A precast plant casts wall and floor panels on steel pallets. It needs an overhead concrete distributor: a machine like a gantry crane with a trolley, but with no hoist, that carries fresh concrete over the pallet, weighs it and pours it in strips, leaving windows and doors free. A steel fabricator with ordinary workshop machines will build 20 a year to order. The plant's fitters will look after it with hand tools and a chain hoist.

The machine stands indoors on M24 foundation anchors. Pallets pass lengthwise beneath it and people walk beside them. A bucket fills it from above. Stones measure up to 20 mm, and it is hosed down every shift. At a stop or power cut nothing may start to move, and the outlet must still be workable by hand.

| Need | Target or limit |
|---|---|
| Load | 6,000 kg, 2.5 m³ |
| Pouring rate | 1.5 m³/min |
| Area poured | at least 2.8 m across, 4.8 m along |
| Width shut off separately | at most 300 mm; 150 mm near both sides |
| Travel, both ways | 25 m/min |
| Travelling time at full load | 7,500 h |
| Weighing error | at most 60 kg |
| Height free for moulds | 1.3 m |
| Width free between supports | 4.5 m |
| Filling opening | at least 1.1 × 1.7 m, with 0.5 m of splash apron all round |
| Place on the trolley for an admixture tank | 580 × 580 mm, 200 kg |
| Whole machine | at most 10.5 × 6.5 × 4.5 m high, 12 t empty |
| Supply | 380 V three-phase, 17 kW |
| Cost to build | 90,000 euros |

**Design reasoning**

**What has to move, and how far**

Six tonnes of concrete is the load that sizes everything. I allow 3.6 t for the hopper, 1.4 t for the trolley and 2.4 t for the bridge. The trolley then rolls with 11 t and the bridge with about 13.5 t.

Legs that run on floor rails would save columns, but they would sweep the walkway. I put the rails on two raised runways instead.

Across the pallet I need 2.8 m. A row of outlets 1 m wide would take three passes. A row of 1,920 mm takes two, and asks for 880 mm of trolley travel. The trolley is 3,240 mm long. With 1,270 mm of travel and 115 mm of stop at each end, it needs 4,740 mm of girder. A span of 5,400 mm holds that, and leaves 4,970 mm between the base plates.

With the trolley at one end of its travel, that carriage bears about 8 t, or 39 kN a wheel. The runway is an H section, 200 × 200 mm. Over a 3 m bay one wheel gives 39 × 3 / 4 = 29 kN m, and 63 MPa. Three columns a side would mean 4.4 m bays and about 7 mm of sag, each bay taken as a simple beam, against 2.3 mm. I take four, in bays of 2,800, 3,000 and 3,000 mm.

I would like the same section for the girders. It would carry the load at 86 MPa, but sag 12 mm, 1/450 of the span. A welded girder 430 mm deep sags 1.5 mm.

**Getting concrete out in strips**

A screw for each outlet would meter well, but ten outlets mean ten gearmotors, and the cost aim rules that out. One vaned roller feeds the whole row, and ten gates decide where concrete falls. Six gates are 240 mm wide, and two at each end are 120 mm.

The roller is 340 mm across its vanes and turns at 36 rpm. It sweeps about 5 m³/min, so it need only run a third full. Its tips clear the floor by 30 mm, for stones of 20 mm. Above it an agitator with twelve flights keeps the throat from bridging. Roller and agitator each have a 4 kW gearmotor, and screens are bolted across the hopper's mouth. An arm fits through their openings, but the flights turn about a metre further down, out of its reach.

A full hopper stands about 1.5 m above the middle of a port. That is 36 kPa, or 1.9 kN on a wide gate, acting 318 mm below its pivot: 620 N m, or about 730 N m if someone fills it right up to the screens. An air cylinder at 6 bar would need a bore of over 90 mm, and would not hold a gate half open. A 40 mm hydraulic cylinder at 100 bar pushes 12.6 kN on a lever of about 155 mm, which gives 1,950 N m. Check valves lock it at any angle. A hand pump and the valves' push pins work it without power.

Under the roller's rear edge, three washout openings share one door with two more of these cylinders.

The hopper's walls are 8 mm mild steel, its ends 10 mm. Solid stainless walls would cost far more, so stainless goes where concrete lies against the hopper: 3 mm liners, sill and port dividers. The whole hopper rests on four 5 t load cells. Each carries about (3.6 + 6) / 4 = 2.4 t.

**Wheels, guidance and stopping**

Bridge carriages and trolley sides use one tube, 150 × 280 × 12 mm, with one wheel set: a 250 mm wheel on a keyed axle in two 6310 bearings. A bearing takes half of a wheel's 39 kN. With the gearmotor's overhang and torque, and 2 kN of side thrust, I count 24 kN on the worst one. With a rating of about 62 kN it lasts (62 / 24)³ = 17 million turns, or 9,000 h.

Flanged wheels on both rails would bind wherever the span strays. Mine are plain, and upright rollers straddle the rail heads. One rail of each pair guides, with 1 mm of play a side. On the other the rollers stand 5 mm clear and only prevent derailing.

Each bridge gearmotor gives 425 N m, so 425 / 0.125 = 3.4 kN at the rail, and two give 6.8 kN. Speeding up at 0.2 m/s² takes 2.7 kN, and rolling about 1.9 kN. The trolley's pair gives 3.4 kN. It needs 3.7 kN for two seconds, within its short-time rating, then 1.6 kN.

From 0.417 m/s the trolley slows in 217 mm at 0.4 m/s², and the bridge in 435 mm at 0.2 m/s². So the slowing and stopping switches stand 260 and 480 mm apart. If they fail, the loaded bridge brings ½ × 13,500 × 0.417² = 1,170 J to its two rubber buffers. With the trolley at one end of its travel, about 700 J of that goes to one buffer, which takes 800 J. Motors still pushing at their short-time 6.8 kN a side would add up to 6.8 × 40 = 270 J, so a larger buffer is needed.

**Making twenty a year**

Patterns and dies would not pay at this volume. Nearly everything is sawn bar and tube, laser-cut plate, brake-folded sheet and turned discs, welded and painted. The H sections are three flats each. A runway is spliced over its third column, so its longest flat is 5,880 mm and comes from 6 m bar.

Of a carriage or trolley side, only the ends need a mill. They are separate boxes 420 mm long, welded to the tube afterwards, and then bored in line. The hopper's pivot seats and shaft housings are also finished in line after welding, because the welds would pull them apart.

Wheels are C45 with hardened treads, and axles and stub shafts are 42CrMo4. Vanes and flights are 450 HB wear plate. Gearmotors, bearings, cylinders, cells, power pack and controls are bought.

**Power to a moving hopper**

A shrouded conductor bar along the left runway feeds the bridge, where the cabinet sits on the far girder. A drag chain takes two cables on to the trolley. Its bend radius is 201 mm, 7.7 times the thicker cable. Plugs at a terminal box and one screwed earth lug free the hopper, and the load cells can stay on the trolley with their leads. Hydraulic hoses stay on the hopper.

The cabinet is hosed down with the rest. A filter fan would let the water in, so the cabinet is closed to IP66, and the fitters seal the four bolt holes in its back with a bead of sealant. With the inverters at the most they may draw, about 500 W stays inside. The walls shed some 9 W/K, and alone would let it get 56 K hotter than the hall. A heat exchanger on the door adds 20 W/K and keeps that to 17 K, without letting hall air in. The inverters have a fifth of their current or more in hand, enough to run at 50 °C, so the hall may reach 33 °C.

**Putting it up and keeping it going**

Columns and runways come first. Slots in the column caps let each runway shift 5 mm either way for lining up. The bridge follows, bolted with eight M20 at each girder end, then the trolley, then the finished hopper.

To change a rotor, the fitters unbolt the screens, take off its gearmotor, cross bolts and bearings, draw its stub shafts out through the end walls and lift it out, the agitator always before the roller. The empty hopper lifts on four eye bolts, and four lugs under its collar take a chain hoist for smaller units. An open frame on the trolley takes the tank between two angle bearers.

**Checking against the brief**

- Load: met for volume. The hopper has room for about 3.1 m³ below its screen. At 6,000 kg each cell bears 2.4 of its 5 t and the runway 63 MPa; the hopper's welds are still to be worked out.
- Pouring rate and weighing error: to be tested.
- Area: met, about 3.1 × 5.37 m between stop switches. The outlets sit half a metre off the bridge's middle, so the pallet must too.
- Separate widths: met, 240 and 120 mm.
- Speed: met. 1,400 rpm over 44 gives 25 m/min.
- Travelling time: met for the wheel bearings, 9,000 h; welds and seals are to be tested.
- Mould height: met. The scanners hang lowest, at 1,530 mm; the open washout door reaches down to about 1,410 mm.
- Free width: met, 4,970 mm.
- Filling opening: met, 1,294 × 1,914 mm at the rim and 1,214 mm between the screens' ledges, with at least 640 mm of apron.
- Tank: met for space, 648 × 645 mm. The loaded frame is to be tested.
- Size: met, 9.34 × 5.9 × 3.95 m. The length counts the tank's frame and the apron at both ends of travel, the width the switch arms, and the height the eye bolts.
- Mass: met by estimate, 10.4 t.
- Supply: met for 380 V three-phase; the 17 kW holds by calculation and is to be tested. The motors total 16 kW at their shafts, and all at full load would draw about 20 kW. The pump takes 3.5 kW, the vibrators 0.7 and the 24 V supply 0.5, so the controller caps what the four inverters draw together at 12 kW, which makes 16.7 kW. Agitator and roller at full load, with bridge and trolley rolling, need about 11.6 of the 12. While bridge or trolley speeds up, the cap may slow the agitator in a stiff mix.
- Stops and power cuts: brakes close, and valves lock the gates and door; to be tested.
- People beside the pallet: not yet safe. The scanners stop only the travel, and an arm can reach the roller through an open gate. They must stop roller and gates too, or a fence must keep people off.
- Hosing down: the cabinet is IP66. The conductor bar and its collector, the isolator and stop contactor on the column, motors, power pack, valve bank, cylinder sensors, travel switches and load cells have no rating yet; each needs one, or the bar must give way to a trailing cable.
- Cost: not costed; quotes must settle it before release. The single roller, shared wheel sets, thin liners and plain stock serve it.

Three weak spots stay open. A gate that is open when power fails stays open until one person pumps behind the hopper while another holds the valve's pin in front; the buyer must say whether that will do. A buffer at its full 40 mm stroke puts about 310 MPa on its S355 post, and only 1.5 mm of room is left behind that stroke. A 25 mm post would bring that down to about 200 MPa, but post and seat must be sized for the force and stroke of the larger buffer. The door's cylinders need 10.6 of their 12.6 kN; if friction and pressure loss take the rest, they need a 50 mm bore. 


design.py (build123d, millimetres) builds the pieces and their assembly, and ends with product, the parts list, where each made piece names the folder of its shop programs. Its other words: bodies: what moves as one, the first standing still; joins: how the copies of a body hold; joints: a tree, each at 0 in the pose drawn; stops: copies that meet at the end of a range; loops: pins that close a linkage; couples: gears, screws, belts and cables; cables: drawn only; order: each copy with the way it comes from, and how far; show: about six seconds of the product at work; stands: false if it is held, hung or bolted down; mounted: what a wall, door or bench holds; carries: the load of its use; yearly: how many are made in a year; spec: the ratings, loads, sizes and flows of such a product; drives: what moves each axis; tools: tool points with their payload; tolerances: datums, sizes and fits that matter, by piece. Part 1 of 4:

FILE: design.py
"""Bridge-type concrete distributor: two runways, a double-girder bridge, and a trolley with a weighed hopper and ten gates."""
from collections import defaultdict
from math import asin, atan2, cos, degrees, dist, radians, sin, sqrt, tan

from build123d import *


X, Y, Z = Vector(1, 0, 0), Vector(0, 1, 0), Vector(0, 0, 1)  # across the span, along the runways, up
SIDES = (-1, 1)
BASED = (Align.CENTER, Align.CENTER, Align.MIN)
HEXAGON = {8: (13, 5.3), 10: (16, 6.4), 12: (18, 7.5), 16: (24, 10), 20: (30, 12.5)}  # ISO 4017: across flats, head
CLEAR = {3: 3.4, 5: 5.5, 6: 6.6, 8: 9, 10: 11, 12: 13.5, 16: 17.5, 20: 22}  # ISO 273 clearance holes
PITCH = {3: 0.5, 5: 0.8, 6: 1, 8: 1.25, 10: 1.5, 12: 1.75, 16: 2, 20: 2.5, 24: 3}

# Columns and runways
SPAN, COLUMN_Y, COLUMN_H, RUNWAY_L = 5400, (-4400, -1600, 1400, 4400), 2400, 9000
H_SIZE, H_FLANGE, H_WEB = 200, 12, 8
H_CLEAR = H_SIZE - 2 * H_FLANGE
BASE, BASE_T, ANCHOR_PITCH, ANCHOR_HOLE = 430, 16, 310, 26  # for M24 anchors
RIB_T, FOOT_RIB, KNEE, SNIPE = 10, (100, 200), (255, 250), 15
CAP_T, CAP_REACH, CAP_BOLT, CAP_SLOT = 12, 380, (45, 250), 24  # bolts from below, between the knee plates, in slots that line the runway up by 5 either way
COLUMN_L = COLUMN_H - BASE_T - CAP_T
STIFFENER_PITCH, STIFFENERS = 430, 20
POST_T, POST_H, GUSSET, BUFFER_Z = 20, 340, (110, 215), 280  # heights above the rail's foot
# The loaded bridge, 13.5 t at 0.417 m/s, brings 590 J to each of two buffers. A buffer takes 800 J in a stroke of 40, and then puts 63 kN and 310 MPa on its post.
BUFFER_D, BUFFER_L, BUFFER_SEAT_T, BUFFER_STUD = 100, 80, 15, 70
BUFFER_OUT = BUFFER_SEAT_T + BUFFER_L  # from the post: the guide rollers leave 41.5 of it for the stroke
RUNWAY_TOP, RUNWAY_BEAM_L = COLUMN_H + H_SIZE, RUNWAY_L - 2 * POST_T
RUNWAY_SECTIONS = {"Long": (-RUNWAY_BEAM_L / 2, COLUMN_Y[2]), "Short": (COLUMN_Y[2], RUNWAY_BEAM_L / 2)}  # spliced over the third column
RAIL_H, RAIL_FOOT, RAIL_HEAD, RAIL_WEB = 94, 94, 51, 11  # GB/T 11264 light rail, 22 kg/m

# Wheel beams: end carriages and trolley sides are alike. Heights from the axle.
BEAM_W, BEAM_H, BEAM_WALL, BEAM_L, BEAM_BELOW = 150, 280, 12, 3220, 104
BEAM_R, BEAM_MID, BEAM_TOP = 2 * BEAM_WALL, BEAM_H / 2 - BEAM_BELOW, BEAM_H - BEAM_BELOW
BEAM_END_T, WHEELBASE, WINDOW, WINDOW_R = 10, 2840, (270, 100), 12
BEAM_END, OVERHANG = BEAM_L / 2 + BEAM_END_T, (BEAM_L - WHEELBASE) / 2
WHEEL_BOX_L = 420  # the ends of the tube are milled apart, butt-welded on and ground flush, and their seats then bored in line
BEAM_TUBE_L = BEAM_L - 2 * WHEEL_BOX_L
WHEEL_D, WHEEL_W, WHEEL_BORE, WHEEL_HUB, TREAD_W = 250, 90, 60, 110, 70
WHEEL_SINK = 0.03  # tread and rail give so much under the load
BEARING_BORE, BEARING_D, BEARING_W, BEARING_AT = 50, 110, 27, BEAM_W / 2 + 3  # ISO 15 size 6310
HOUSING_D, HOUSING_T, SPIGOT_D, LIP_D, HOUSING_PCD = 210, 34, 130, 96, 176
COVER_D, COVER_T, COVER_SPIGOT, COVER_RECESS, BOSS_D, BOSS_H = 204, 10, 3, 6, 105, 48  # the trolley's travel switches see the bosses of its near caps
AXLE_SEAL = (50, 72, 8)  # DIN 3760
WHEEL_KEY, DRIVE_KEY, SHAFT_KEY = (18, 11, 70, 7), (14, 9, 100, 5.5), (14, 9, 180, 5.5)  # DIN 6885: wide, high, long, depth in the shaft
COLLAR_D, END_TAP, END_WASHER_T, DRIVE_KEY_AT, SHAFT_KEY_AT = 72, (36, 44), 8, 80, 105  # M16 in the shaft ends: thread, drilled
GEARBOX_AT, GEARBOX_W, GEARBOX_BORE, GEARBOX_RECESS = 180, 190, 45, 20
TORQUE_LUG, TORQUE_PIN_D, TORQUE_SEAT, TORQUE_BUSH = (190, 50), 70, 170, (30, 60, 50)
ROD_WASHER_T, ROD_TAP = 6, (10, 24, 30)  # at the ends of pins and rods; the hole: size, thread, drilled
GUIDE, GUIDE_T, GUIDE_FOOT_T, GUIDE_Z = (170, 50, 125), 10, 20, -122  # long, out, high; its three screws, on bare faces, hold 9 kN at the rollers
GUIDE_SLOTS, GUIDE_SLOT = ((-42, 98), (42, 98), (0, 62)), (32, 11)
ROLLER_D, ROLLER_W, ROLLER_STUD, ROLLER_THREAD, ROLLER_OUT = 47, 25, 20, (19.5, 41), 30  # ISO 7063 cam follower KR47, M20 x 1.5
# The left runway and the near girder guide, with 1 of play a side. On the other two rails the rollers stand 5 clear, for the span's tolerance, and only guard against derailing.
ROLLER_GAUGES = {"Guide bracket foot": RAIL_HEAD + ROLLER_D + 2, "Floating bracket foot": RAIL_HEAD + ROLLER_D + 10}

# Bridge
BRIDGE_AXLE = RUNWAY_TOP + RAIL_H + WHEEL_D / 2 - WHEEL_SINK
GAUGE, GIRDER_TOP, GIRDER_H, GIRDER_W, GIRDER_FLANGE, GIRDER_WEB = 2140, 2980, 430, 240, 16, 10
GIRDER_KINK, GIRDER_SLOPE, GIRDER_BEND_R, GIRDER_RIBS, GIRDER_RIB_PITCH = 2390, 40, 36, 11, 432
GIRDER_CLEAR = GIRDER_H - 2 * GIRDER_FLANGE
JOINT_T, JOINT_H, JOINT_PAD_T, JOINT_BOLTS, JOINT_DROP = 20, 290, 25, (140, 55, 2, 4), 132  # eight M20 an end
GIRDER_END = SPAN / 2 - BEAM_W / 2 - JOINT_PAD_T - JOINT_T
TROLLEY_STOP = 2370
# The first switch that is met slows the travel to a creep, and the second stops it. From 0.417 m/s the trolley needs 215 at 0.4 m/s2, the bridge 430 at 0.2.
SWITCH_RAIL, SWITCH_X, SWITCH_PITCH, SWITCH_D = (50, 4, 320), 1940, 260, 18
BRIDGE_SWITCH_Y, BRIDGE_SWITCH_Z, SWITCH_ARM_L, SWITCH_OUT = (370, 850), 2765, 160, 125  # outboard of the left runway, with nothing under them but their flags
FLAG, FLAG_LAP, STOP_AHEAD = (620, 170, 8), 40, 80  # the flag's lap on the runway; the bridge stops so far short of its buffers
TRAY, TRAY_Y, TRAY_ARM = (150, 75, 5, 4700), 1375, (310, 60, 12)
CHAIN, CHAIN_ROOM, CHAIN_PITCH, CHAIN_FIXED_X, CHAIN_BEND_X = (116, 50), (100, 35), 56, 100, -560  # the trolley's drag chain: outside, inside, and places from the tow arm
CHAIN_EAR, CHAIN_SCREWS, TOW_ARM, TOW_X = 40, 96, (460, 100, 25), -400
BRIDGE_TRAVEL = RUNWAY_BEAM_L / 2 - BUFFER_OUT - BEAM_END
TROLLEY_TRAVEL = TROLLEY_STOP - POST_T - BUFFER_OUT - BEAM_END
FLAG_Y = BRIDGE_TRAVEL - STOP_AHEAD + BRIDGE_SWITCH_Y[0] + FLAG[0] / 2

# Trolley
TROLLEY_AXLE = GIRDER_TOP + RAIL_H + WHEEL_D / 2 - WHEEL_SINK
TROLLEY_TOP = TROLLEY_AXLE + BEAM_TOP
CROSS_X, CROSS_L, CELL_X = 1480, GAUGE + BEAM_W, 1190
CELL, CELL_PAD_T, CELL_FOOT_BOLTS, CELL_TOP_BOLTS = (260, 150, 200), 20, (232, 112), (130, 112)
PLATFORM_W, PLATFORM_Y, PLATFORM_OUT, PLATFORM_Z, PLATFORM_H = 1760, -1300, 645, 2670, 695
FRAME_TUBE, POST_TUBE, BRACE_RISE = (120, 60, 4), (100, 60, 4), 410
HANGER, HANGER_T, HANGER_PAD_T, HANGER_BOLTS = (160, 240), 12, 15, (120, 75, 2, 3)
ARM_L = -PLATFORM_Y - CROSS_L / 2 - HANGER_PAD_T - HANGER_T
BEARER, BEARER_X = (63, 6), 330

# Hopper. Points are (y, height above its floor).
HOPPER_Z, HOPPER_L, WALL_T, END_T, LINER_T, BEND_R = 1660, 1920, 8, 10, 3, 10
MOUTH, THROAT, COLLAR_Z, TAPER_Z, THROAT_Z, PORT_Y, PORT_H = 650, 320, 1590, 1520, 940, -488, 225
SILL_T, SILL_BACK, SKIRT, END_MARGIN = 12, 20, -95, 46
WASHOUT, WASHOUT_Y, WASHOUT_WEB = (1860, 132), -74, 30  # three openings in the sill, with webs that tie it to the rear wall
FRONT = [(PORT_Y, PORT_H), (PORT_Y, 285), (-THROAT, 445), (-THROAT, THROAT_Z), (-MOUTH, TAPER_Z), (-MOUTH, COLLAR_Z)]
REAR = [(MOUTH, COLLAR_Z), (MOUTH, TAPER_Z), (THROAT, THROAT_Z), (THROAT, 440), (0, 70), (0, 0)]
PORT_FACE, WALL_FACE, END_FACE = PORT_Y - WALL_T, THROAT + WALL_T, HOPPER_L / 2 + END_T
WEIGH_Z = TROLLEY_TOP + CELL_PAD_T + CELL[2] - HOPPER_Z
RIM, RIM_CUT, RIM_T, RIM_TUBE = (3210, 3730), 440, 5, (40, 60, 3)
RIM_Z = WEIGH_Z + H_SIZE + RIM_TUBE[1]
RIM_BRACKET_X, HANGING_LUG_X = (-950, -320, 320, 950), 700
EYE_AT, EYE_BOSS, EYE_TAP = (1135, 830), (60, RIM_TUBE[1] + RIM_T), (42, 54)  # boss: across, high; thread, drilled
LINER_L, LINED = HOPPER_L - 2 * LINER_T, MOUTH - LINER_T
FRONT_LINING, REAR_LINING = [(-MOUTH, RIM_Z), *FRONT[-2::-1]], [*REAR[:0:-1], (MOUTH, RIM_Z)]
SCREEN, SCREEN_Z, SCREEN_GRID, SCREEN_BAR, LEDGE = (950, 1286, 25), 1900, (8, 4), 20, (40, 10)  # each bears 43 kN, and a heap dropped on it asks 17
SCREEN_X, SCREEN_BOLTS = SCREEN[0] / 2 + 2, (600, 2 * LINED - LEDGE[0])  # they guard the agitator, and come out only with a spanner

# Agitator and discharge roller
AGITATOR_AT, ROLLER_AT, ROLLER_DRIVE_TILT = (0, 630), (-230, 200), 15
CORE_D, CORE_WALL, CORE_L, STUB_D = 80, 10, 1900, 60
SOCKET_D, SOCKET_L, SOCKET_FLATS, SOCKET_BORE, STUB_IN, CROSS_BOLTS = 90, 160, 80, 55, 120, (40, 90)  # one fitted bolt alone takes 2700 N m at 156 MPa
VANES, VANE_R, VANE_T, FLIGHTS, FLIGHT_R, FLIGHT_PITCH, FLIGHT_ANGLE = 6, 170, 10, 12, 250, 135, 20  # the tips run 30 clear or more, for stones of 20
GLAND_D, GLAND_T, GLAND_SPIGOT, GLAND_THROAT, SHAFT_SEAL = 240, 54, 100, 61, (60, 80, 8)
BEARING_PLATE, BEARING_PLATE_Y, TORQUE_GUSSET = (420, 400, 8), -35, (90, 110)  # they stiffen the end wall at the agitator's bearing and at the torque pins
SHAFT_DRIVE_AT, SHAFT_DRIVE_SCALE, SHAFT_DRIVE_BORE = 130, 1.25, 50
VIBRATOR_AT, VIBRATOR_BOLTS, VIBRATOR_PAD = (340, 1420), (130, 150), (170, 200, 20)
VIBRATOR_BEAM_L = 1200  # it spans from side wall to side wall, rings above 100 Hz, and keeps the welds under 15 MPa

# Gates and washout door. Points are (y, z) from the pivot.
GATE_WIDTHS = (120, 120, 240, 240, 240, 240, 240, 240, 120, 120)
GATE_EDGES = [sum(GATE_WIDTHS[:k]) - HOPPER_L / 2 for k in range(len(GATE_WIDTHS) + 1)]
GATE_PIVOT, GATE_EYE, GATE_LEAN, SWING = (-520, 430), (-155, 30), 21, 60
PAD_T, PAD_SQUEEZE, PAD_H, SKIN_T, GATE_GAP, LEVER_T, LEVER_GAP, LEVER_R = 8, 1, 250, 8, 4, 12, 26, 36
SKIN_Y = PORT_FACE - PAD_T + PAD_SQUEEZE - GATE_PIVOT[0]
SKIN = [(-20, -505), (SKIN_Y, -450), (SKIN_Y, -185)]
PIVOT_D, PIN_D, HUB_D, HUB_BORE, BUSH = 30, 20, 50, 32, (34, 30)  # ISO 3547 bush 30 x 34 x 30
PIVOT_LUG_T, PIVOT_EYE_R, PIVOT_FOOT, HUB_PLAY = 20, 34, (10, 225), 2  # the foot spans the front wall's slope from fold to fold
PIVOT_RIB_KNEE, PIVOT_RIB_KNEE_R = (-410, 470), 80  # in the hopper's y and height
PIVOT_RIB_NECK, PIVOT_RIB_NECK_R, PIVOT_RIB_EAR = (-383, 710), 150, (12, 20)  # the ear on the anchor beam: wide at its top and at its root
HUB_GAP = PIVOT_LUG_T + HUB_PLAY
PIVOT_BORE, PIVOT_BOSS_T = 30.2, PIVOT_LUG_T / 2  # lugs, bosses and end walls are reamed in line once the hopper is welded; the bosses locate the two outer gates
CYLINDER_CLOSED, CYLINDER_STROKE, CYLINDER_OUT, CYLINDER_PORTS, CYLINDER_LEAD = 325, 150, 147, (46, 224), 85  # 40/25 x 150, ports G 1/4
DOOR_PIVOT, DOOR_EYE, DOOR_LEAN, DOOR_X = (120, 20), (137, -79), 20, 480
DOOR_Y, DOOR_T, DOOR_TUBE, DOOR_TUBE_Y = (-165, SILL_BACK), 10, (100, 50, 5), -80  # a full hopper and the seal ask 10.6 kN of each cylinder, which gives 12.5
DOOR_LINER, DOOR_SEAL = (WASHOUT[0] + 10, WASHOUT[1] + 10, 8), (15, 12)  # the liner shuts on the sill, and so the sponge round it is squeezed by a third
ANCHOR_BEAM, ANCHOR_BEAM_Z = (80, 120, 10), 870  # the beam takes the gate cylinders' thrust to the pivot ribs and the end walls
SILL_TUBE_Y, BOX_BEAM = -240, (80, 120, 6)  # a lighter beam carries the sill
DOOR_BEAM_AT = 365  # down the rear wall's last slope: a like beam there carries the wall's free edge and the door's hinge
DOOR_UNDER = -SILL_T - DOOR_LINER[2] - DOOR_T

# Hydraulics and electrics, all on the far side or between the girders
VALVE_BANK_AT, VALVE_BRACKET_X, VALVE_BOLT_PITCH = (-560, 1060), 480, 50
SHELF, SHELF_Z, PACK_BOLTS = (640, 400, 10), 490, (600, 240)
# The scanners sweep a level just under the hopper. Their fans cross ahead of the gates and behind the door, and reach out past both ends.
SENSOR, SENSOR_OUT, SENSOR_Y, SENSOR_Z, SENSOR_SCREWS, SENSOR_BRACKET_T = (60, 60, 90), 70, (-466, 170), -40, 36, 6
FINDER, FINDER_BEAM, FINDER_AT = (50, 70, 55), 30, (1575, 2880)  # laser range finders; the bridge's is at this y and z
PAD, BAR_L, BAR_FIXINGS, BAR_PITCH = (60, H_CLEAR, 10), 7000, 5, 1720
ISOLATOR_Z, CONTACTOR_Z, ISOLATOR_BOLTS, COLUMN_STOP_Z = 1400, 1720, 230, 1300
CABINET, CABINET_AT, CABINET_BOLTS = (1000, 600, 300), (-2 * GIRDER_RIB_PITCH, 2650), (2 * GIRDER_RIB_PITCH, 340)
CABINET_WALL, PANEL_T, EAR_T, TERMINAL_DEEP = 2, 6, 5, 50
CABINET_GLANDS, CABINET_GLAND_PITCH = (12, 5, 5, 26, 18, 5, 5, 5, 5, 5, 5, 12, 5, 16, 5, 6), 56  # the diameter of each gland's cable
TERMINAL_INLETS, TERMINAL_EARTHS, TERMINAL_INLET_PITCH = (18, 26), (6, 6), 90  # glands in its two ends
TERMINAL_OUTLETS, TERMINAL_OUTLET_PITCH, OUTLET_LEVELS = (5, 5, 9, 5, 9, 12, 9, 5, 5, 9, 14, 14, 12, 12), 32, (30, 72)  # sockets on the top, in two rows
PLUGS, PLUG_THREAD = {"Sensor plug": (12, 45), "Motor plug": (23, 75)}, 8  # IEC 61076-2-101 M12 x 1 and M23 x 1: thread, length
SUMMING_GLANDS, SUMMING_GLAND_PITCH, WEIGHT_CABLE = (5, 5, 5, 5), 24, 5
CABLE_ARM, CLAMP, CLAMP_PITCH = (220, 50, 10), (30, 110, CHAIN[1]), 50
EARTH_BOSS, LUG_T, LUG_L = (30, 15), 1.5, 24
STOP_STATION, STOP_STATION_AT, STOP_STATION_BOLTS = (70, 70, 60), (100, 250), 95
DEVICES = {  # place on the mounting plate, and size
    "Bridge inverter": ((-330, 110), (110, 240, 160)), "Trolley inverter": ((-180, 110), (110, 240, 160)),
    "Agitator inverter": ((-20, 110), (140, 260, 180)), "Roller inverter": ((150, 110), (140, 260, 180)),
    "Contactor group": ((320, 110), (140, 200, 120)), "Controller": ((-250, -150), (260, 100, 80)),
    "Safety relay": ((0, -150), (45, 100, 110)), "Power supply": ((150, -150), (85, 125, 125)), "Radio receiver": ((290, -150), (100, 110, 70))}
TERMINAL_BOX, TERMINAL_BOX_X, SUMMING_BOX, SUMMING_BOX_X, BOX_WALL = (500, 200, 100), 350, (220, 140, 70), 950, 4  # on the outside of the far beam
EXCHANGER, EXCHANGER_AT, EXCHANGER_CUT, EXCHANGER_IN, EXCHANGER_SCREWS = (280, 500, 150), (-320, 0), (220, 440), 20, (250, 235, 2, 3)  # on the cabinet's door, near its hinges
CARRIER, CABINET_LEVEL, BOX_LEVEL = (60, 560, 15), 220, 40
BOARD, BOARD_HOLES, BOSS_TOP, BOARD_TERMINALS = (120, 70, 1.6), (110, 60), 14, (20, 27)  # terminals: pitch, and y of their pins


# ---------------------------------------------------------------- Shapes that many pieces share

def grid(dx, dy, nx=2, ny=2):
    return [((i - (nx - 1) / 2) * dx, (j - (ny - 1) / 2) * dy) for i in range(nx) for j in range(ny)]


def row(pitch, count):
    return [(k - (count - 1) / 2) * pitch for k in range(count)]


def polar(r, angle, centre=(0, 0)):
    return centre[0] + r * cos(radians(angle)), centre[1] + r * sin(radians(angle))


def heading(a, b):
    return degrees(atan2(b[1] - a[1], b[0] - a[0]))


def turns(path):
    """The angle at each corner of a path, positive to the left."""
    return [(heading(b, c) - heading(a, b) + 180) % 360 - 180 for a, b, c in zip(path, path[1:], path[2:])]


def beside(path, t):
    """The path t further to the left."""
    corners = [polar(t / cos(radians(turn / 2)), heading(a, b) + 90 + turn / 2, b) for a, b, turn in zip(path, path[1:], turns(path))]
    return [polar(t, heading(*path[:2]) + 90, path[0]), *corners, polar(t, heading(*path[-2:]) + 90, path[-1])]


def anticlockwise(points):
    return points if sum(a[0] * b[1] - b[0] * a[1] for a, b in zip(points, [*points[1:], points[0]])) > 0 else points[::-1]


def mirrored(half):
    """A whole outline from its half at +x."""
    return [*half, *[(-x, y) for x, y in half[::-1]]]


def plate(t, outline, holes=(), eyes=(), rounded=(), r=0):
    """A cut plate on z = 0. holes: (point, diameter); eyes: (point, radius) added to the outline; rounded: the corners that get radius r."""
    with BuildPart() as part:
        with BuildSketch() as sketch:
            Polygon(*anticlockwise(list(outline)), align=None)
            if rounded:
                fillet([sketch.vertices().sort_by_distance((*corner, 0))[0] for corner in rounded], r)
            for point, radius in eyes:
                with Locations(point):
                    Circle(radius)
            for point, d in holes:
                with Locations(point):
                    Circle(d / 2, mode=Mode.SUBTRACT)
        extrude(amount=t)
    return part.part


def pad(w, h, t, points=(), d=0, r=4):
    """A rectangular plate on z = 0, with holes of one size."""
    with BuildPart() as part:
        with BuildSketch():
            RectangleRounded(w, h, r) if r else Rectangle(w, h)
            if points:
                with Locations(*points):
                    Circle(d / 2, mode=Mode.SUBTRACT)
        extrude(amount=t)
    return part.part


def flat_bar(length, w, t, points=(), d=0):
    """Flat bar along x, about the origin."""
    with BuildPart() as part:
        Box(length, w, t)
        if points:
            with Locations(*points):
                Hole(d / 2)
    return part.part


def box_tube(w, h, wall, length, mitres=(0, 0)):
    """Rectangular tube along x, w wide in y; length on its centre line."""
    with BuildPart() as part:
        with BuildSketch(Plane.YZ):
            RectangleRounded(w, h, 2 * wall)
            RectangleRounded(w - 2 * wall, h - 2 * wall, wall, mode=Mode.SUBTRACT)
        extrude(amount=length / 2 + w, both=True)
        with BuildSketch():
            start, end = (w * tan(radians(m)) for m in mitres)
            Polygon((-length / 2 - start, -w), (length / 2 - end, -w), (length / 2 + end, w), (-length / 2 + start, w), align=None)
        extrude(amount=h, both=True, mode=Mode.INTERSECT)
    return part.part


def bent(path, t, width, r=BEND_R):
    """A plate bent on the brake: one face follows the path in y and z, the metal lies to its left."""
    far = beside(path, t)
    with BuildPart() as part:
        with BuildSketch(Plane.YZ) as section:
            Polygon(*path, *far[::-1], align=None)
            for near_corner, far_corner, turn in zip(path[1:], far[1:], turns(path)):
                fillet(section.vertices().sort_by_distance((*near_corner, 0))[0], r + t * (turn > 0))
                fillet(section.vertices().sort_by_distance((*far_corner, 0))[0], r + t * (turn < 0))
        extrude(amount=width / 2, both=True)
    return part.part


def turned(profile):
    """A round piece about z from its (diameter, z) corners."""
    with BuildPart() as part:
        with BuildSketch(Plane.XZ):
            Polygon(*anticlockwise([(d / 2, z) for d, z in profile]), align=None)
        revolve(axis=Axis.Z)
    return part.part


def ring(bore, d, t):
    with BuildPart() as part:
        Cylinder(d / 2, t, align=BASED)
        Hole(bore / 2)
    return part.part


def hex_bolt(d, length):
    flats, head = HEXAGON[d]
    with BuildPart() as part:
        with BuildSketch():
            RegularPolygon(flats / 2, 6, major_radius=False)
        extrude(amount=head)
        Cylinder(d / 2, length, align=(Align.CENTER, Align.CENTER, Align.MAX))
    return part.part


def cap_screw(d, length, head, key):
    with BuildPart() as part:
        Cylinder(head / 2, d, align=BASED)
        Cylinder(d / 2, length, align=(Align.CENTER, Align.CENTER, Align.MAX))
        with BuildSketch(Plane.XY.offset(d)):
            RegularPolygon(key / 2, 6, major_radius=False)
        extrude(amount=-d / 2, mode=Mode.SUBTRACT)
    return part.part


def hex_nut(d, h, collar=0):
    with BuildPart() as part:
        with BuildSketch():
            RegularPolygon(HEXAGON[d][0] / 2, 6, major_radius=False)
        extrude(amount=h)
        if collar:
            Cylinder(0.7 * d, h + collar, align=BASED)
        Hole(d / 2)
    return part.part


# ---------------------------------------------------------------- Columns and runways

def make_base_plate():
    return pad(BASE, BASE, BASE_T, grid(ANCHOR_PITCH, ANCHOR_PITCH), ANCHOR_HOLE, r=20)


def make_column_flange():
    return flat_bar(COLUMN_L, H_SIZE, H_FLANGE)


def make_column_web():
    return flat_bar(COLUMN_L, H_CLEAR, H_WEB)


def gusset(out, high, land, t=RIB_T):
    return plate(t, [(0, 0), (out, 0), (out, land), (land, high), (0, high)])


def make_foot_rib():
    return gusset(*FOOT_RIB, 10)


def make_knee_plate():
    return gusset(*KNEE, 30)


def cap_bolts(y):
    """Where the runway is bolted to the column at y, from that column's axis."""
    along = SIDES if abs(y) < max(COLUMN_Y) else (0, 1 if y < 0 else -1)
    return [(s * CAP_BOLT[0], k * CAP_BOLT[1]) for s in SIDES for k in along]


def cap_plate(reach, bolts):
    with BuildPart() as part:
        with BuildSketch():
            Polygon(*mirrored([(H_SIZE / 2, -reach), (H_SIZE / 2, CAP_REACH)]), align=None)
            with Locations(*bolts):
                SlotOverall(CAP_SLOT, CLEAR[12], mode=Mode.SUBTRACT)
        extrude(amount=CAP_T)
    return part.part


def make_inner_cap_plate():
    return cap_plate(CAP_REACH, cap_bolts(COLUMN_Y[1]))


def make_end_cap_plate():
    return cap_plate(H_SIZE / 2, cap_bolts(COLUMN_Y[0]))


RUNWAY_HOLES = [(y + dy, dx) for y in COLUMN_Y for dx, dy in cap_bolts(y)]


def runway_holes(section):
    start, end = RUNWAY_SECTIONS[section]
    return [(y - (start + end) / 2, x) for y, x in RUNWAY_HOLES if start < y < end]


def runway_flat(section, w, t, holes=()):
    start, end = RUNWAY_SECTIONS[section]
    return flat_bar(end - start, w, t, holes, 12)


def make_long_runway_bottom_flange():
    return runway_flat("Long", H_SIZE, H_FLANGE, runway_holes("Long"))


def make_long_runway_top_flange():
    return runway_flat("Long", H_SIZE, H_FLANGE)


def make_long_runway_web():
    return runway_flat("Long", H_CLEAR, H_WEB)


def make_short_runway_bottom_flange():
    return runway_flat("Short", H_SIZE, H_FLANGE, runway_holes("Short"))


def make_short_runway_top_flange():
    return runway_flat("Short", H_SIZE, H_FLANGE)


def make_short_runway_web():
    return runway_flat("Short", H_CLEAR, H_WEB)


def stiffener(out, high, t):
    """The two corners at the web are sniped to clear its welds."""
    return plate(t, [(SNIPE, 0), (out, 0), (out, high), (SNIPE, high), (0, high - SNIPE), (0, SNIPE)])


def make_runway_stiffener():
    return stiffener((H_SIZE - H_WEB) / 2, H_CLEAR, RIB_T)


def stop_post(below):
    outline = mirrored([(H_SIZE / 2, -below), (H_SIZE / 2, POST_H)])
    return plate(POST_T, outline, [((0, BUFFER_Z), 16)], rounded=outline[1:3], r=20)


def make_runway_stop_post():
    return stop_post(H_SIZE)


def make_trolley_stop_post():
    return stop_post(0)


def make_stop_gusset():
    return gusset(*GUSSET, 15)


def make_buffer():
    r = BUFFER_D
    return turned([(0, -BUFFER_STUD), (16, -BUFFER_STUD), (16, 0), (r, 0), (r, 18), (r - 8, 22), (r, 26), (r, 50), (r - 8, 54), (r, 58), (r, BUFFER_L - 5), (r - 10, BUFFER_L), (0, BUFFER_L)])


def make_buffer_seat():
    return ring(CLEAR[16], BUFFER_D, BUFFER_SEAT_T)


def rail(length):
    with BuildPart() as part:
        with BuildSketch(Plane.YZ) as section:
            Polygon(*mirrored([(RAIL_FOOT / 2, 0), (RAIL_FOOT / 2, 7), (RAIL_WEB / 2, 17), (RAIL_WEB / 2, 67), (RAIL_HEAD / 2, 72), (RAIL_HEAD / 2, RAIL_H)]), align=None)
            fillet(section.vertices().group_by(Axis.Y)[-1], 8)
        extrude(amount=length / 2, both=True)
    return part.part


def make_runway_rail():
    return rail(RUNWAY_BEAM_L)


def make_trolley_rail():
    return rail(2 * (TROLLEY_STOP - POST_T))


# ---------------------------------------------------------------- Wheel beams and travel drives

HOUSING_BOLTS = [polar(HOUSING_PCD / 2, 45 + 90 * k) for k in range(4)]


def make_wheel_beam():
    return box_tube(BEAM_W, BEAM_H, BEAM_WALL, BEAM_TUBE_L)


def make_wheel_box():
    """About its axle; the beam's end is at +x."""
    with BuildPart() as part:
        with Locations((OVERHANG - WHEEL_BOX_L / 2, 0, BEAM_MID)):
            add(box_tube(BEAM_W, BEAM_H, BEAM_WALL, WHEEL_BOX_L))
        with BuildSketch(Plane.XZ):  # seats and tapped holes for the bearing housings
            Circle(SPIGOT_D / 2)
            with Locations(*HOUSING_BOLTS):
                Circle(12 / 2)
        extrude(amount=BEAM_W, both=True, mode=Mode.SUBTRACT)
        with BuildSketch(Plane.XY.offset(-BEAM_BELOW)):  # the wheel goes in through this window
            RectangleRounded(*WINDOW, WINDOW_R)
        extrude(amount=BEAM_WALL, mode=Mode.SUBTRACT)
    return part.part


def make_beam_end_plate():
    outline = mirrored([(BEAM_W / 2, -BEAM_BELOW), (BEAM_W / 2, BEAM_TOP)])
    return plate(BEAM_END_T, outline, [((x, GUIDE_Z + z), 10) for x, z in GUIDE_SLOTS], rounded=outline, r=BEAM_R)


def make_guide_bracket():
    with BuildPart() as part:
        with BuildSketch():
            Rectangle(GUIDE[0], GUIDE[2], align=(Align.CENTER, Align.MIN))
            with Locations(*GUIDE_SLOTS):
                SlotOverall(*GUIDE_SLOT, mode=Mode.SUBTRACT)
        extrude(amount=GUIDE_T)
    return part.part


def bracket_foot(name):
    return plate(GUIDE_FOOT_T, mirrored([(GUIDE[0] / 2, GUIDE_T), (GUIDE[0] / 2, GUIDE[1])]), [((x, ROLLER_OUT), ROLLER_STUD) for x in row(ROLLER_GAUGES[name], 2)])


def make_guide_bracket_foot():
    return bracket_foot("Guide bracket foot")


def make_floating_bracket_foot():
    return bracket_foot("Floating bracket foot")


def make_guide_roller_stud():
    stud, (start, tip) = ROLLER_STUD - 0.02, ROLLER_THREAD
    return turned([(0, -ROLLER_W), (30, -ROLLER_W), (30, 0), (stud, 0), (stud, start - 1), (ROLLER_STUD, start), (ROLLER_STUD, tip), (0, tip)])


def make_guide_roller_ring():
    return ring(30.04, ROLLER_D, ROLLER_W - 1)


def wheel_profile(stock=0):
    """stock: what is left on tread and bore for grinding."""
    d, bore, z, tread = WHEEL_D + stock, WHEEL_BORE - stock, WHEEL_W / 2, TREAD_W / 2
    half = [(bore, z - 1 - stock / 2), (WHEEL_BORE + 2, z), (WHEEL_HUB, z), (WHEEL_HUB + 2 * (z - tread), tread), (WHEEL_D - 6, tread), (d, tread - 3 - stock / 2)]
    return [*half, *[(a, -b) for a, b in half[::-1]]]


WHEEL_KEYWAY = WHEEL_BORE / 2 + WHEEL_KEY[1] - WHEEL_KEY[3] + 0.4


def make_wheel():
    with BuildPart() as part:
        add(turned(wheel_profile()))
        Box(WHEEL_KEYWAY, WHEEL_KEY[0], WHEEL_W, align=(Align.MIN, Align.CENTER, Align.CENTER), mode=Mode.SUBTRACT)
    return part.part


def stepped(steps, start):
    """A shaft's outline from (diameter, z where it ends): each step up from the ends has a lead-in of 1 mm."""
    points = [(0, start)]
    for k, (d, end) in enumerate(steps):
        rises, falls = k == 0 or d > steps[k - 1][0] + 2, k == len(steps) - 1 or d > steps[k + 1][0] + 2
        points += [(d - 2, start), (d, start + 1)] if rises else [(d, start)]
        points += [(d, end - 1), (d - 2, end)] if falls else [(d, end)]
        start = end
    return [*points, (0, start)]


def keyed_shaft(profile, keyways, tapped):
    """keyways: (key, shaft diameter, z of its middle), on +x. tapped: an M16 hole in the top end."""
    with BuildPart() as part:
        add(turned(profile))
        for (w, _, length, deep), d, z in keyways:
            with BuildSketch(Plane.YZ.offset(d / 2 - deep)):
                with Locations((0, z)):
                    SlotOverall(length, w, rotation=90)
            extrude(amount=2 * deep, mode=Mode.SUBTRACT)
        if tapped:
            with Locations((0, 0, profile[-1][1])):
                Hole(16 / 2, END_TAP[0])
                Hole(14 / 2, END_TAP[1])
    return part.part


JOURNAL, WHEEL_SEAT, JOURNAL_END = BEARING_BORE + 0.015, WHEEL_BORE + 0.05, BEARING_AT + BEARING_W  # k6 and r6
AXLE_STEPS = [(JOURNAL, -BEARING_AT), (WHEEL_BORE + 2, -57), (COLLAR_D, -WHEEL_W / 2), (WHEEL_SEAT, WHEEL_W / 2), (WHEEL_BORE - 0.5, BEARING_AT), (JOURNAL, JOURNAL_END)]
IDLE_AXLE = stepped(AXLE_STEPS, -JOURNAL_END)
DRIVE_AXLE = stepped([*AXLE_STEPS, (BEARING_BORE - 0.1, GEARBOX_AT), (GEARBOX_BORE - 0.02, GEARBOX_AT + GEARBOX_W - GEARBOX_RECESS - 2)], -JOURNAL_END)
AXLE_SEATS = (JOURNAL, WHEEL_SEAT, BEARING_BORE - 0.1, GEARBOX_BORE - 0.02)  # ground
IDLE_KEYWAYS = [(WHEEL_KEY, WHEEL_BORE, 0)]
DRIVE_KEYWAYS = [*IDLE_KEYWAYS, (DRIVE_KEY, GEARBOX_BORE, GEARBOX_AT + DRIVE_KEY_AT)]


def make_idle_axle():
    return keyed_shaft(IDLE_AXLE, IDLE_KEYWAYS, False)


def make_drive_axle():
    return keyed_shaft(DRIVE_AXLE, DRIVE_KEYWAYS, True)


def key(w, h, length, _):
    with BuildPart() as part:
        with BuildSketch():
            SlotOverall(length, w)
        extrude(amount=h)
    return part.part


def make_wheel_key():
    return key(*WHEEL_KEY)


def make_drive_key():
    return key(*DRIVE_KEY)


def make_shaft_key():
    return key(*SHAFT_KEY)


def flanged(profile, points, d):
    with BuildPart() as part:
        add(turned(profile))
        with Locations(*points):
            Hole(d / 2)
    return part.part


SEAT_FLOOR = BEARING_AT - BEAM_W / 2 - 1.5  # with 1 under each cap, the axle floats over the tube's tolerance of 1.2
HOUSING = [(LIP_D, -BEAM_WALL), (SPIGOT_D - 2, -BEAM_WALL), (SPIGOT_D - 0.05, 1 - BEAM_WALL), (SPIGOT_D - 0.05, 0), (HOUSING_D, 0), (HOUSING_D, HOUSING_T - 2), (HOUSING_D - 4, HOUSING_T),
           (BEARING_D + 2, HOUSING_T), (BEARING_D, HOUSING_T - 1), (BEARING_D, SEAT_FLOOR), (LIP_D, SEAT_FLOOR)]
COVER = [(LIP_D, COVER_RECESS), (LIP_D, -COVER_SPIGOT), (BEARING_D - 2, -COVER_SPIGOT), (BEARING_D - 0.1, 1 - COVER_SPIGOT), (BEARING_D - 0.1, 0), (COVER_D, 0), (COVER_D, COVER_T - 1), (COVER_D - 2, COVER_T),
         (BOSS_D, COVER_T), (BOSS_D, BOSS_H - 3), (BOSS_D - 6, BOSS_H)]
BLIND_COVER = [(0, COVER_RECESS), *COVER, (0, BOSS_H)]
SEAL_FLOOR = BOSS_H - AXLE_SEAL[2] - 1
SEAL_COVER = [(AXLE_SEAL[0] + 4, COVER_RECESS), *COVER, (AXLE_SEAL[1] + 2, BOSS_H), (AXLE_SEAL[1], BOSS_H - 1), (AXLE_SEAL[1], SEAL_FLOOR), (AXLE_SEAL[0] + 4, SEAL_FLOOR)]


def make_bearing_housing():
    return flanged(HOUSING, HOUSING_BOLTS, CLEAR[12])


def make_blind_bearing_cap():
    return flanged(BLIND_COVER, HOUSING_BOLTS, CLEAR[12])


def make_open_bearing_cap():
    return flanged(SEAL_COVER, HOUSING_BOLTS, CLEAR[12])


def raceway(play):
    """The balls, which hold the two rings together, are drawn as one with the outer ring"""
    return [(d + play, BEARING_W / 2 + z) for d, z in ((69, -7), (61, -3), (61, 3), (69, 7))]


def make_wheel_bearing_inner_ring():
    return turned([(BEARING_BORE, 0), (69, 0), *raceway(0), (69, BEARING_W), (BEARING_BORE, BEARING_W)])


def make_wheel_bearing_outer_ring():
    return turned([(69.04, 1), (93, 1), (93, 0), (BEARING_D, 0), (BEARING_D, BEARING_W), (93, BEARING_W), (93, BEARING_W - 1), (69.04, BEARING_W - 1), *raceway(0.04)[::-1]])


def lip_seal(bore, d, t):
    return turned([(bore + 1, 0), (d, 0), (d, t), (d - 4, t), (d - 4, 2), (bore + 5, 2), (bore + 5, t - 1), (bore - 0.3, t - 2)])


def make_axle_seal():
    return lip_seal(*AXLE_SEAL)


def gearmotor_case(hand, k=1, lug_at=BEAM_W / 2 + TORQUE_SEAT - GEARBOX_AT):
    """Helical-bevel gearmotor: hollow shaft along z from z = 0, torque lug toward +x, motor along hand * y. k: frame size against the travel drives'."""
    w = GEARBOX_W * k
    along_motor = Plane((0, 0, w / 2), x_dir=X, z_dir=hand * Y)
    with BuildPart() as part:
        with BuildSketch():  # gear case
            Circle(105 * k)
            Polygon(*anticlockwise([(x * k, hand * y * k) for x, y in ((0, -105), (130, -105), (130, 190), (-60, 190), (-100, 30))]), align=None)
        extrude(amount=w - 8)
        with BuildSketch(Plane.XY.offset(0.22 * w)):  # bulge over the output gear
            Polygon(*anticlockwise([(x * k, hand * y * k) for x, y in ((-80, -105), (0, -105), (0, 190), (-70, 190), (-135, 60), (-135, -35))]), align=None)
        extrude(amount=0.52 * w)
        with BuildSketch(Plane.XY.offset(0.1 * w), Plane.XY.offset(0.8 * w)):  # ribs from the bearing bosses up to the motor flange
            Polygon(*anticlockwise([(x * k, hand * y * k) for x, y in ((0, 0), (0, 190), (-85, 190), (-104, 10))]), align=None)
        extrude(amount=12 * k)
        Cylinder(65 * k, w, align=BASED)
        with Locations((0, 0, w - 8)):  # the output cover's seam, and the flange holes inside it
            add(ring(196 * k, 202 * k, 2).moved(Pos(0, 0, -2)), mode=Mode.SUBTRACT)
            with PolarLocations(82 * k, 6, 30):
                Hole(6 * k, 15)
        with BuildSketch(along_motor.offset(190 * k)):  # motor flange and neck
            RectangleRounded(170 * k, 170 * k, 20)
        extrude(amount=25 * k)
        with BuildSketch(along_motor.offset(215 * k)):
            Circle(62 * k)
        extrude(amount=30 * k)
        for y, flats in ((245, 140), (275, 185), (570, 185), (600, 165), (695, 165), (735, 90)):  # motor, brake and fan cowl
            with BuildSketch(along_motor.offset(y * k)):
                RegularPolygon(flats * k / 2, 8, major_radius=False, rotation=22.5)
        loft(ruled=True)
        with BuildSketch(along_motor.offset(425 * k)):  # the seam between motor and brake
            RegularPolygon(100 * k, 8, major_radius=False, rotation=22.5)
            RegularPolygon(185 * k / 2 - 3, 8, major_radius=False, rotation=22.5, mode=Mode.SUBTRACT)
        extrude(amount=4, mode=Mode.SUBTRACT)
        slant = Vector(-1, 0, -1).normalized()
        flat = Plane(Vector(0, 0, w / 2) + slant * 185 * k / 2, x_dir=hand * Y, z_dir=slant)
        with Locations(flat * Pos(555 * k, 0)):  # window for the brake's release lever
            Box(50 * k, 58 * k, 60, mode=Mode.SUBTRACT)
        with Locations(flat * Pos(485 * k, 0)):  # plug
            Cylinder(22 * k, 6)
        for y, high, wide in ((385, 150, 120), (640, 105, 100)):  # terminal boxes, each with the seam of its lid: motor and brake; encoder
            for start, end, inset in ((w / 2, w + 24, 0), (w + 24, w + 27, 4), (w + 27, w + 40, 0)):
                with BuildSketch(Plane.XY.offset(start)):
                    with Locations((0, hand * y * k)):
                        RectangleRounded(wide * k - inset, high * k - inset, 10)
                extrude(amount=end - start)
        lug = (TORQUE_LUG[0] * k, hand * TORQUE_LUG[1] * k)
        with BuildSketch(Plane.XY.offset(lug_at)):
            with Locations(lug):
                Circle(42)
                Rectangle(70 * k, 84, align=(Align.MAX, Align.CENTER))
                Circle(TORQUE_BUSH[1] / 2, mode=Mode.SUBTRACT)
        extrude(amount=TORQUE_BUSH[2])
        Hole(70.04 / 2)
    return part.part


def make_left_bridge_gearmotor():
    return gearmotor_case(1)


def make_right_bridge_gearmotor():
    return gearmotor_case(-1)


def make_far_trolley_gearmotor():
    return gearmotor_case(1)


def make_near_trolley_gearmotor():
    return gearmotor_case(-1)


def make_agitator_gearmotor():
    return gearmotor_case(1, SHAFT_DRIVE_SCALE, TORQUE_SEAT - SHAFT_DRIVE_AT)


def make_roller_gearmotor():
    return make_agitator_gearmotor()


def hollow_shaft(bore, length):
    w, h, _, deep = DRIVE_KEY
    with BuildPart() as part:
        Cylinder(70 / 2, length, align=BASED)
        Box(bore / 2 + h - deep + 0.3, w, length, align=(Align.MIN, Align.CENTER, Align.MIN), mode=Mode.SUBTRACT)
        with Locations((0, 0, length)):
            CounterBoreHole(bore / 2, 62 / 2, GEARBOX_RECESS)
    return part.part


def make_bridge_gearmotor_output():
    return hollow_shaft(GEARBOX_BORE, GEARBOX_W)


def make_trolley_gearmotor_output():
    return hollow_shaft(GEARBOX_BORE, GEARBOX_W)


def make_agitator_gearmotor_output():
    return hollow_shaft(SHAFT_DRIVE_BORE, GEARBOX_W * SHAFT_DRIVE_SCALE)


def make_roller_gearmotor_output():
    return make_agitator_gearmotor_output()


TORQUE_PIN = stepped([(TORQUE_PIN_D, TORQUE_SEAT), (TORQUE_BUSH[0], TORQUE_SEAT + TORQUE_BUSH[2] - 0.5)], 0)


def rod_tap(*ends):
    tap, thread, drilled = ROD_TAP
    with Locations(*ends):
        Hole(tap / 2, thread)
        Hole((tap - PITCH[tap]) / 2, drilled)


def make_torque_pin():
    with BuildPart() as part:
        add(turned(TORQUE_PIN))
        rod_tap(Plane.XY.offset(TORQUE_PIN[-1][1]))
    return part.part


def make_torque_gusset():
    return gusset(*TORQUE_GUSSET, 15)


def make_torque_bush():
    return ring(*TORQUE_BUSH)


def make_end_washer():
    return ring(CLEAR[16], 60, END_WASHER_T)


# ---------------------------------------------------------------- Girders. Heights from the web's lower edge.

def girder_underside(end):
    return mirrored([(GIRDER_KINK, 0), (end, (end - GIRDER_KINK) * tan(radians(GIRDER_SLOPE)))][::-1])


GIRDER_BOTTOM = girder_underside(GIRDER_END - GIRDER_FLANGE * sin(radians(GIRDER_SLOPE)))


def make_girder_web():
    under = girder_underside(GIRDER_END)
    return plate(GIRDER_WEB, [*under, (-GIRDER_END, GIRDER_CLEAR), (GIRDER_END, GIRDER_CLEAR)], rounded=under[1:3], r=GIRDER_BEND_R)


def make_girder_top_flange():
    return flat_bar(2 * GIRDER_END, GIRDER_W, GIRDER_FLANGE)


def make_girder_bottom_flange():
    return bent(GIRDER_BOTTOM, GIRDER_FLANGE, GIRDER_W, GIRDER_BEND_R)


def make_girder_rib():
    return stiffener((GIRDER_W - GIRDER_WEB) / 2, GIRDER_CLEAR, RIB_T)


def make_girder_joint_plate():
    return plate(JOINT_T, mirrored([(GIRDER_W / 2, JOINT_DROP - JOINT_H), (GIRDER_W / 2, JOINT_DROP)]), [(p, CLEAR[20]) for p in grid(*JOINT_BOLTS)])


def make_carriage_joint_pad():
    return pad(GIRDER_W, 224, JOINT_PAD_T, grid(*JOINT_BOLTS), 20, r=10)


def make_switch_rail():
    size, wall, length = SWITCH_RAIL
    with BuildPart() as part:
        add(box_tube(size, size, wall, length))
        with GridLocations(SWITCH_PITCH, 0, 2, 1):
            Hole(SWITCH_D / 2)
    return part.part


def make_switch_arm():
    size, wall, _ = SWITCH_RAIL
    with BuildPart() as part:
        add(box_tube(size, size, wall, SWITCH_ARM_L))
        with Locations((SWITCH_OUT - SWITCH_ARM_L / 2, 0)):
            Hole(SWITCH_D / 2)
    return part.part


SWITCH_BODY, SWITCH_SNOUT = (60, 34, 34), SWITCH_RAIL[0] + 2


def make_travel_switch():
    """It looks along +z through a threaded snout, M18 x 1."""
    with BuildPart() as part:
        with BuildSketch():
            RectangleRounded(*SWITCH_BODY[:2], 8)
        extrude(amount=-SWITCH_BODY[2])
        Cylinder(SWITCH_D / 2, SWITCH_SNOUT, align=BASED)
    return part.part


def make_switch_flag():
    return pad(*FLAG)


def make_range_finder():
    """It looks along +x."""
    with BuildPart() as part:
        add(pad(40, STOP_STATION_BOLTS + 18, EAR_T, grid(0, STOP_STATION_BOLTS, 1, 2), CLEAR[8]))
        add(pad(*FINDER))
        with Locations(*[Plane((FINDER[0] / 2, y, FINDER_BEAM), z_dir=X) for y in row(26, 2)]):  # its two lenses
            Hole(10, 3)
    return part.part


def make_range_finder_pad():
    return make_stop_station_pad()


LASER_TARGET = (80, 80, 8)


def make_laser_target():
    return pad(*LASER_TARGET, r=0)


def make_cable_tray():
    w, h, wall, length = TRAY
    with BuildPart() as part:
        with BuildSketch(Plane.YZ):
            Polygon(*mirrored([(w / 2, 0), (w / 2, h), (w / 2 - wall, h), (w / 2 - wall, wall)]), align=None)
        extrude(amount=length / 2, both=True)
        with Locations(*chain_screws(TOW_X + CHAIN_FIXED_X)):
            Hole(8 / 2)
    return part.part


def make_tray_end_plate():
    return pad(*TRAY[:2], 6, r=0)


def make_tray_arm():
    return flat_bar(*TRAY_ARM)


# ---------------------------------------------------------------- Trolley frame and platform

def make_cross_beam_flange():
    return flat_bar(CROSS_L, H_SIZE, H_FLANGE)


def make_cross_beam_web():
    return flat_bar(CROSS_L, H_CLEAR, H_WEB)


def make_load_cell_pad():
    return pad(CELL[0] + 10, CELL[1], CELL_PAD_T, grid(*CELL_FOOT_BOLTS), 12, r=10)


def make_load_cell():
    length, width, high = CELL
    with BuildPart() as part:
        with BuildSketch(Plane.XZ):  # base, shear beam and saddle
            Polygon(*mirrored([(length / 2, 0), (length / 2, 120), (45, 120), (45, 130), (90, 130), (90, high)]), align=None)
            with Locations((0, 62)):
                SlotOverall(150, 8, mode=Mode.SUBTRACT)
            Polygon((-25, 0), (25, 0), (0, 45), align=None, mode=Mode.SUBTRACT)
        extrude(amount=35, both=True)
        with GridLocations(length - 36, 0, 2, 1):
            Box(36, width, 20, align=BASED)
        with Locations((0, 0, high - 20)):
            Box(180, width, 20, align=BASED)
        with Locations(*grid(*CELL_FOOT_BOLTS), *grid(*CELL_TOP_BOLTS)):
            Hole(CLEAR[12] / 2)
    return part.part


def make_hanger_pad():
    return pad(*HANGER, HANGER_PAD_T, grid(*HANGER_BOLTS), 12)


def make_hanger_plate():
    return pad(*HANGER, HANGER_T, grid(*HANGER_BOLTS), CLEAR[12])


def make_hanger_web():
    return pad(ARM_L, HANGER[1], HANGER_T, r=0)


def make_hanger_rib():
    return plate(RIB_T, [(0, 0), (36, 0), (18, ARM_L), (0, ARM_L)])


ON_EDGE = (FRAME_TUBE[1], FRAME_TUBE[0], FRAME_TUBE[2])
PLATFORM_SIDE = (*ON_EDGE, PLATFORM_OUT - POST_TUBE[0] - FRAME_TUBE[1] / 2, (45, 0))
PLATFORM_FRONT = (*ON_EDGE, PLATFORM_W - FRAME_TUBE[1], (45, -45))
PLATFORM_BACK = (POST_TUBE[0], *ON_EDGE[1:], PLATFORM_W - 2 * POST_TUBE[1])
PLATFORM_BRACE = (*FRAME_TUBE, BRACE_RISE / sin(radians(45)) - FRAME_TUBE[0], (45, -45))


def make_platform_post():
    return box_tube(*POST_TUBE, PLATFORM_H)


def make_platform_side():
    return box_tube(*PLATFORM_SIDE)


def make_platform_front():
    return box_tube(*PLATFORM_FRONT)


def make_platform_back():
    return box_tube(*PLATFORM_BACK)

def make_platform_brace():
    return box_tube(*PLATFORM_BRACE)


def make_platform_bearer():
    leg, t = BEARER
    with BuildPart() as part:
        with BuildSketch(Plane.YZ):
            Polygon((0, 0), (leg, 0), (leg, t), (t, t), (t, leg), (0, leg), align=None)
        extrude(amount=PLATFORM_OUT / 2, both=True)
    return part.part


# ---------------------------------------------------------------- Hopper

DIVIDER_X, DIVIDER_W, DIVIDER_TAB = (*GATE_EDGES[1:-1], *row(LINER_L - RIB_T, 2)), 60, 20
DIVIDER_SLOTS = sorted((x - RIB_T / 2 - (0.2 if x > min(DIVIDER_X) else 10), x + RIB_T / 2 + (0.2 if x < max(DIVIDER_X) else 10)) for x in DIVIDER_X)  # the outer two run out of the ends


def slotted(wall):
    """With the slots over the port that take the dividers' tabs"""
    with BuildPart() as part:
        add(wall)
        for start, end in DIVIDER_SLOTS:
            with Locations(((start + end) / 2, PORT_Y, PORT_H)):
                Box(end - start, 4 * WALL_T, DIVIDER_TAB, align=BASED, mode=Mode.SUBTRACT)
    return part.part


def make_front_wall():
    return slotted(bent(FRONT, WALL_T, HOPPER_L))


def make_rear_wall():
    return bent(REAR, WALL_T, HOPPER_L)


def make_front_liner():
    return slotted(bent(FRONT_LINING, LINER_T, LINER_L))


def make_rear_liner():
    return bent(REAR_LINING, LINER_T, LINER_L)


SHAFT_HOLES = [(at, GLAND_SPIGOT + 0.5) for at in (AGITATOR_AT, ROLLER_AT)]


def make_end_wall():
    beam_y, beam_z = -WALL_FACE - ANCHOR_BEAM[0] - 12, ANCHOR_BEAM_Z - ANCHOR_BEAM[1] / 2 - 12
    upper = [(THROAT + END_MARGIN, THROAT_Z - 10), *mirrored([(MOUTH + END_MARGIN, TAPER_Z - 10), (MOUTH + END_MARGIN, COLLAR_Z)])]
    seat = [(beam_y, THROAT_Z + 80), (beam_y, beam_z), (-THROAT - END_MARGIN, beam_z - 50)]
    ear = [(-THROAT - END_MARGIN, GATE_PIVOT[1] + 40), (GATE_PIVOT[0], GATE_PIVOT[1] + 40), (GATE_PIVOT[0] - 30, GATE_PIVOT[1] - 20), (PORT_FACE, 290)]
    lower = [(PORT_FACE, SKIRT), (DOOR_PIVOT[0] + 50, SKIRT), (THROAT + END_MARGIN, 240)]
    return plate(END_T, upper + seat + ear + lower, [*SHAFT_HOLES, (GATE_PIVOT, PIVOT_BORE), (DOOR_PIVOT, PIVOT_BORE)], eyes=[(GATE_PIVOT, 42)])


def make_end_liner():
    corners = [*FRONT_LINING[1:-1], *REAR_LINING[1:-1]]
    return plate(LINER_T, [*FRONT_LINING[:-1], (PORT_Y, 0), *REAR_LINING], SHAFT_HOLES, rounded=corners, r=BEND_R)


def make_collar_side():
    low, high, web = WEIGH_Z + H_FLANGE, WEIGH_Z + H_SIZE - H_FLANGE, CELL_X - H_WEB / 2
    return plate(WALL_T, mirrored([(END_FACE, COLLAR_Z), (END_FACE, low), (web, low), (web, high), (END_FACE, high), (END_FACE, RIM_Z)]))


def make_collar_end():
    return pad(2 * MOUTH, RIM_Z - COLLAR_Z, END_T, r=0)


def make_collar_flange():
    return flat_bar(2 * CELL_X - H_SIZE, H_SIZE, H_FLANGE)


def make_hanging_lug():
    return plate(H_FLANGE, mirrored([(38, -120), (95, 0), (95, H_FLANGE)]), [((0, -115), 36)], eyes=[((0, -115), 42)])


WEIGH_HOLES = [(s * GAUGE / 2 + dy, dx) for s in SIDES for dx, dy in grid(*CELL_TOP_BOLTS)]


def make_weigh_beam_bottom_flange():
    return flat_bar(CROSS_L, H_SIZE, H_FLANGE, WEIGH_HOLES, 12)


def make_weigh_beam_top_flange():
    return make_cross_beam_flange()


def make_weigh_beam_web():
    return make_cross_beam_web()


def make_rim_bracket():
    out, high = RIM[1] / 2 - RIM_TUBE[0] - MOUTH - WALL_T, RIM_Z - WEIGH_Z - H_FLANGE
    return plate(WALL_T, [(0, 0), (H_SIZE, 0), (out, high - 30), (out, high), (0, high)])


def make_rim_side_plate():
    x, y = RIM[0] / 2, RIM[1] / 2
    bosses = [((s * EYE_AT[0], EYE_AT[1]), EYE_BOSS[0] + 0.5) for s in SIDES]
    return plate(RIM_T, mirrored([(x, LINED), (x, y - RIM_CUT), (x - RIM_CUT, y)]), bosses)


def make_rim_end_plate():
    return pad((RIM[0] - LINER_L) / 2, 2 * LINED, RIM_T, r=0)


RIM_MITRES = (22.5, -22.5)
RIM_EDGES = [outside - RIM_TUBE[0] * tan(radians(22.5)) for outside in (RIM[0] - 2 * RIM_CUT, RIM[1] - 2 * RIM_CUT, RIM_CUT / cos(radians(45)))]
RIM_JOIST_L = RIM[1] - 270


def make_rim_side_tube():
    return box_tube(*RIM_TUBE, RIM_EDGES[0], RIM_MITRES)


def make_rim_end_tube():
    return box_tube(*RIM_TUBE, RIM_EDGES[1], RIM_MITRES)


def make_rim_corner_tube():
    return box_tube(*RIM_TUBE, RIM_EDGES[2], RIM_MITRES)


def make_rim_joist():
    return box_tube(*RIM_TUBE, RIM_JOIST_L)


# Eye bolt DIN 580 M24, as sold. The four lift the empty hopper, straight up under a spreader frame.
EYE_BOLT_D = 24  # thread, major diameter
EYE_BOLT_PITCH = 3  # thread pitch
EYE_BOLT_L = 36  # thread length below the collar
EYE_BOLT_COLLAR = 50  # collar diameter
EYE_BOLT_E = 18  # collar height
EYE_BOLT_OUTER = 90  # ring, outer diameter
EYE_BOLT_INNER = 50  # ring, inner diameter
EYE_BOLT_H = 90  # from the seat to the ring's top


def make_eye_bolt():
    wire = (EYE_BOLT_OUTER - EYE_BOLT_INNER) / 2
    middle = EYE_BOLT_H - EYE_BOLT_OUTER / 2
    with BuildPart() as bolt:
        Cylinder(EYE_BOLT_D / 2, EYE_BOLT_L, align=(Align.CENTER, Align.CENTER, Align.MAX))
        chamfer(bolt.faces().sort_by(Axis.Z)[0].edges(), EYE_BOLT_PITCH * 0.6)
        # the collar rises as a cone into the ring
        Cylinder(EYE_BOLT_COLLAR / 2, 0.45 * EYE_BOLT_E, align=(Align.CENTER, Align.CENTER, Align.MIN))
        with Locations((0, 0, 0.45 * EYE_BOLT_E)):
            Cone(0.49 * EYE_BOLT_COLLAR, 0.28 * wire, 0.55 * EYE_BOLT_E, align=(Align.CENTER, Align.CENTER, Align.MIN))
        with Locations(Location((0, 0, middle), (90, 0, 0))):
            Torus(EYE_BOLT_OUTER / 2 - wire / 2, wire / 2)
    return bolt.part


def make_eye_boss():
    with BuildPart() as part:
        Cylinder(EYE_BOSS[0] / 2, EYE_BOSS[1])
        with Locations((0, 0, EYE_BOSS[1] / 2)):
            Hole(EYE_BOLT_D / 2, EYE_TAP[0])
            Hole((EYE_BOLT_D - EYE_BOLT_PITCH) / 2, EYE_TAP[1])
    return part.part


LEDGE_HOLES = [(x + dx, 0) for x in row(2 * SCREEN_X, 2) for dx in row(SCREEN_BOLTS[0], 2)]


def make_screen_ledge():
    return flat_bar(LINER_L - 40, *LEDGE, LEDGE_HOLES, 12)
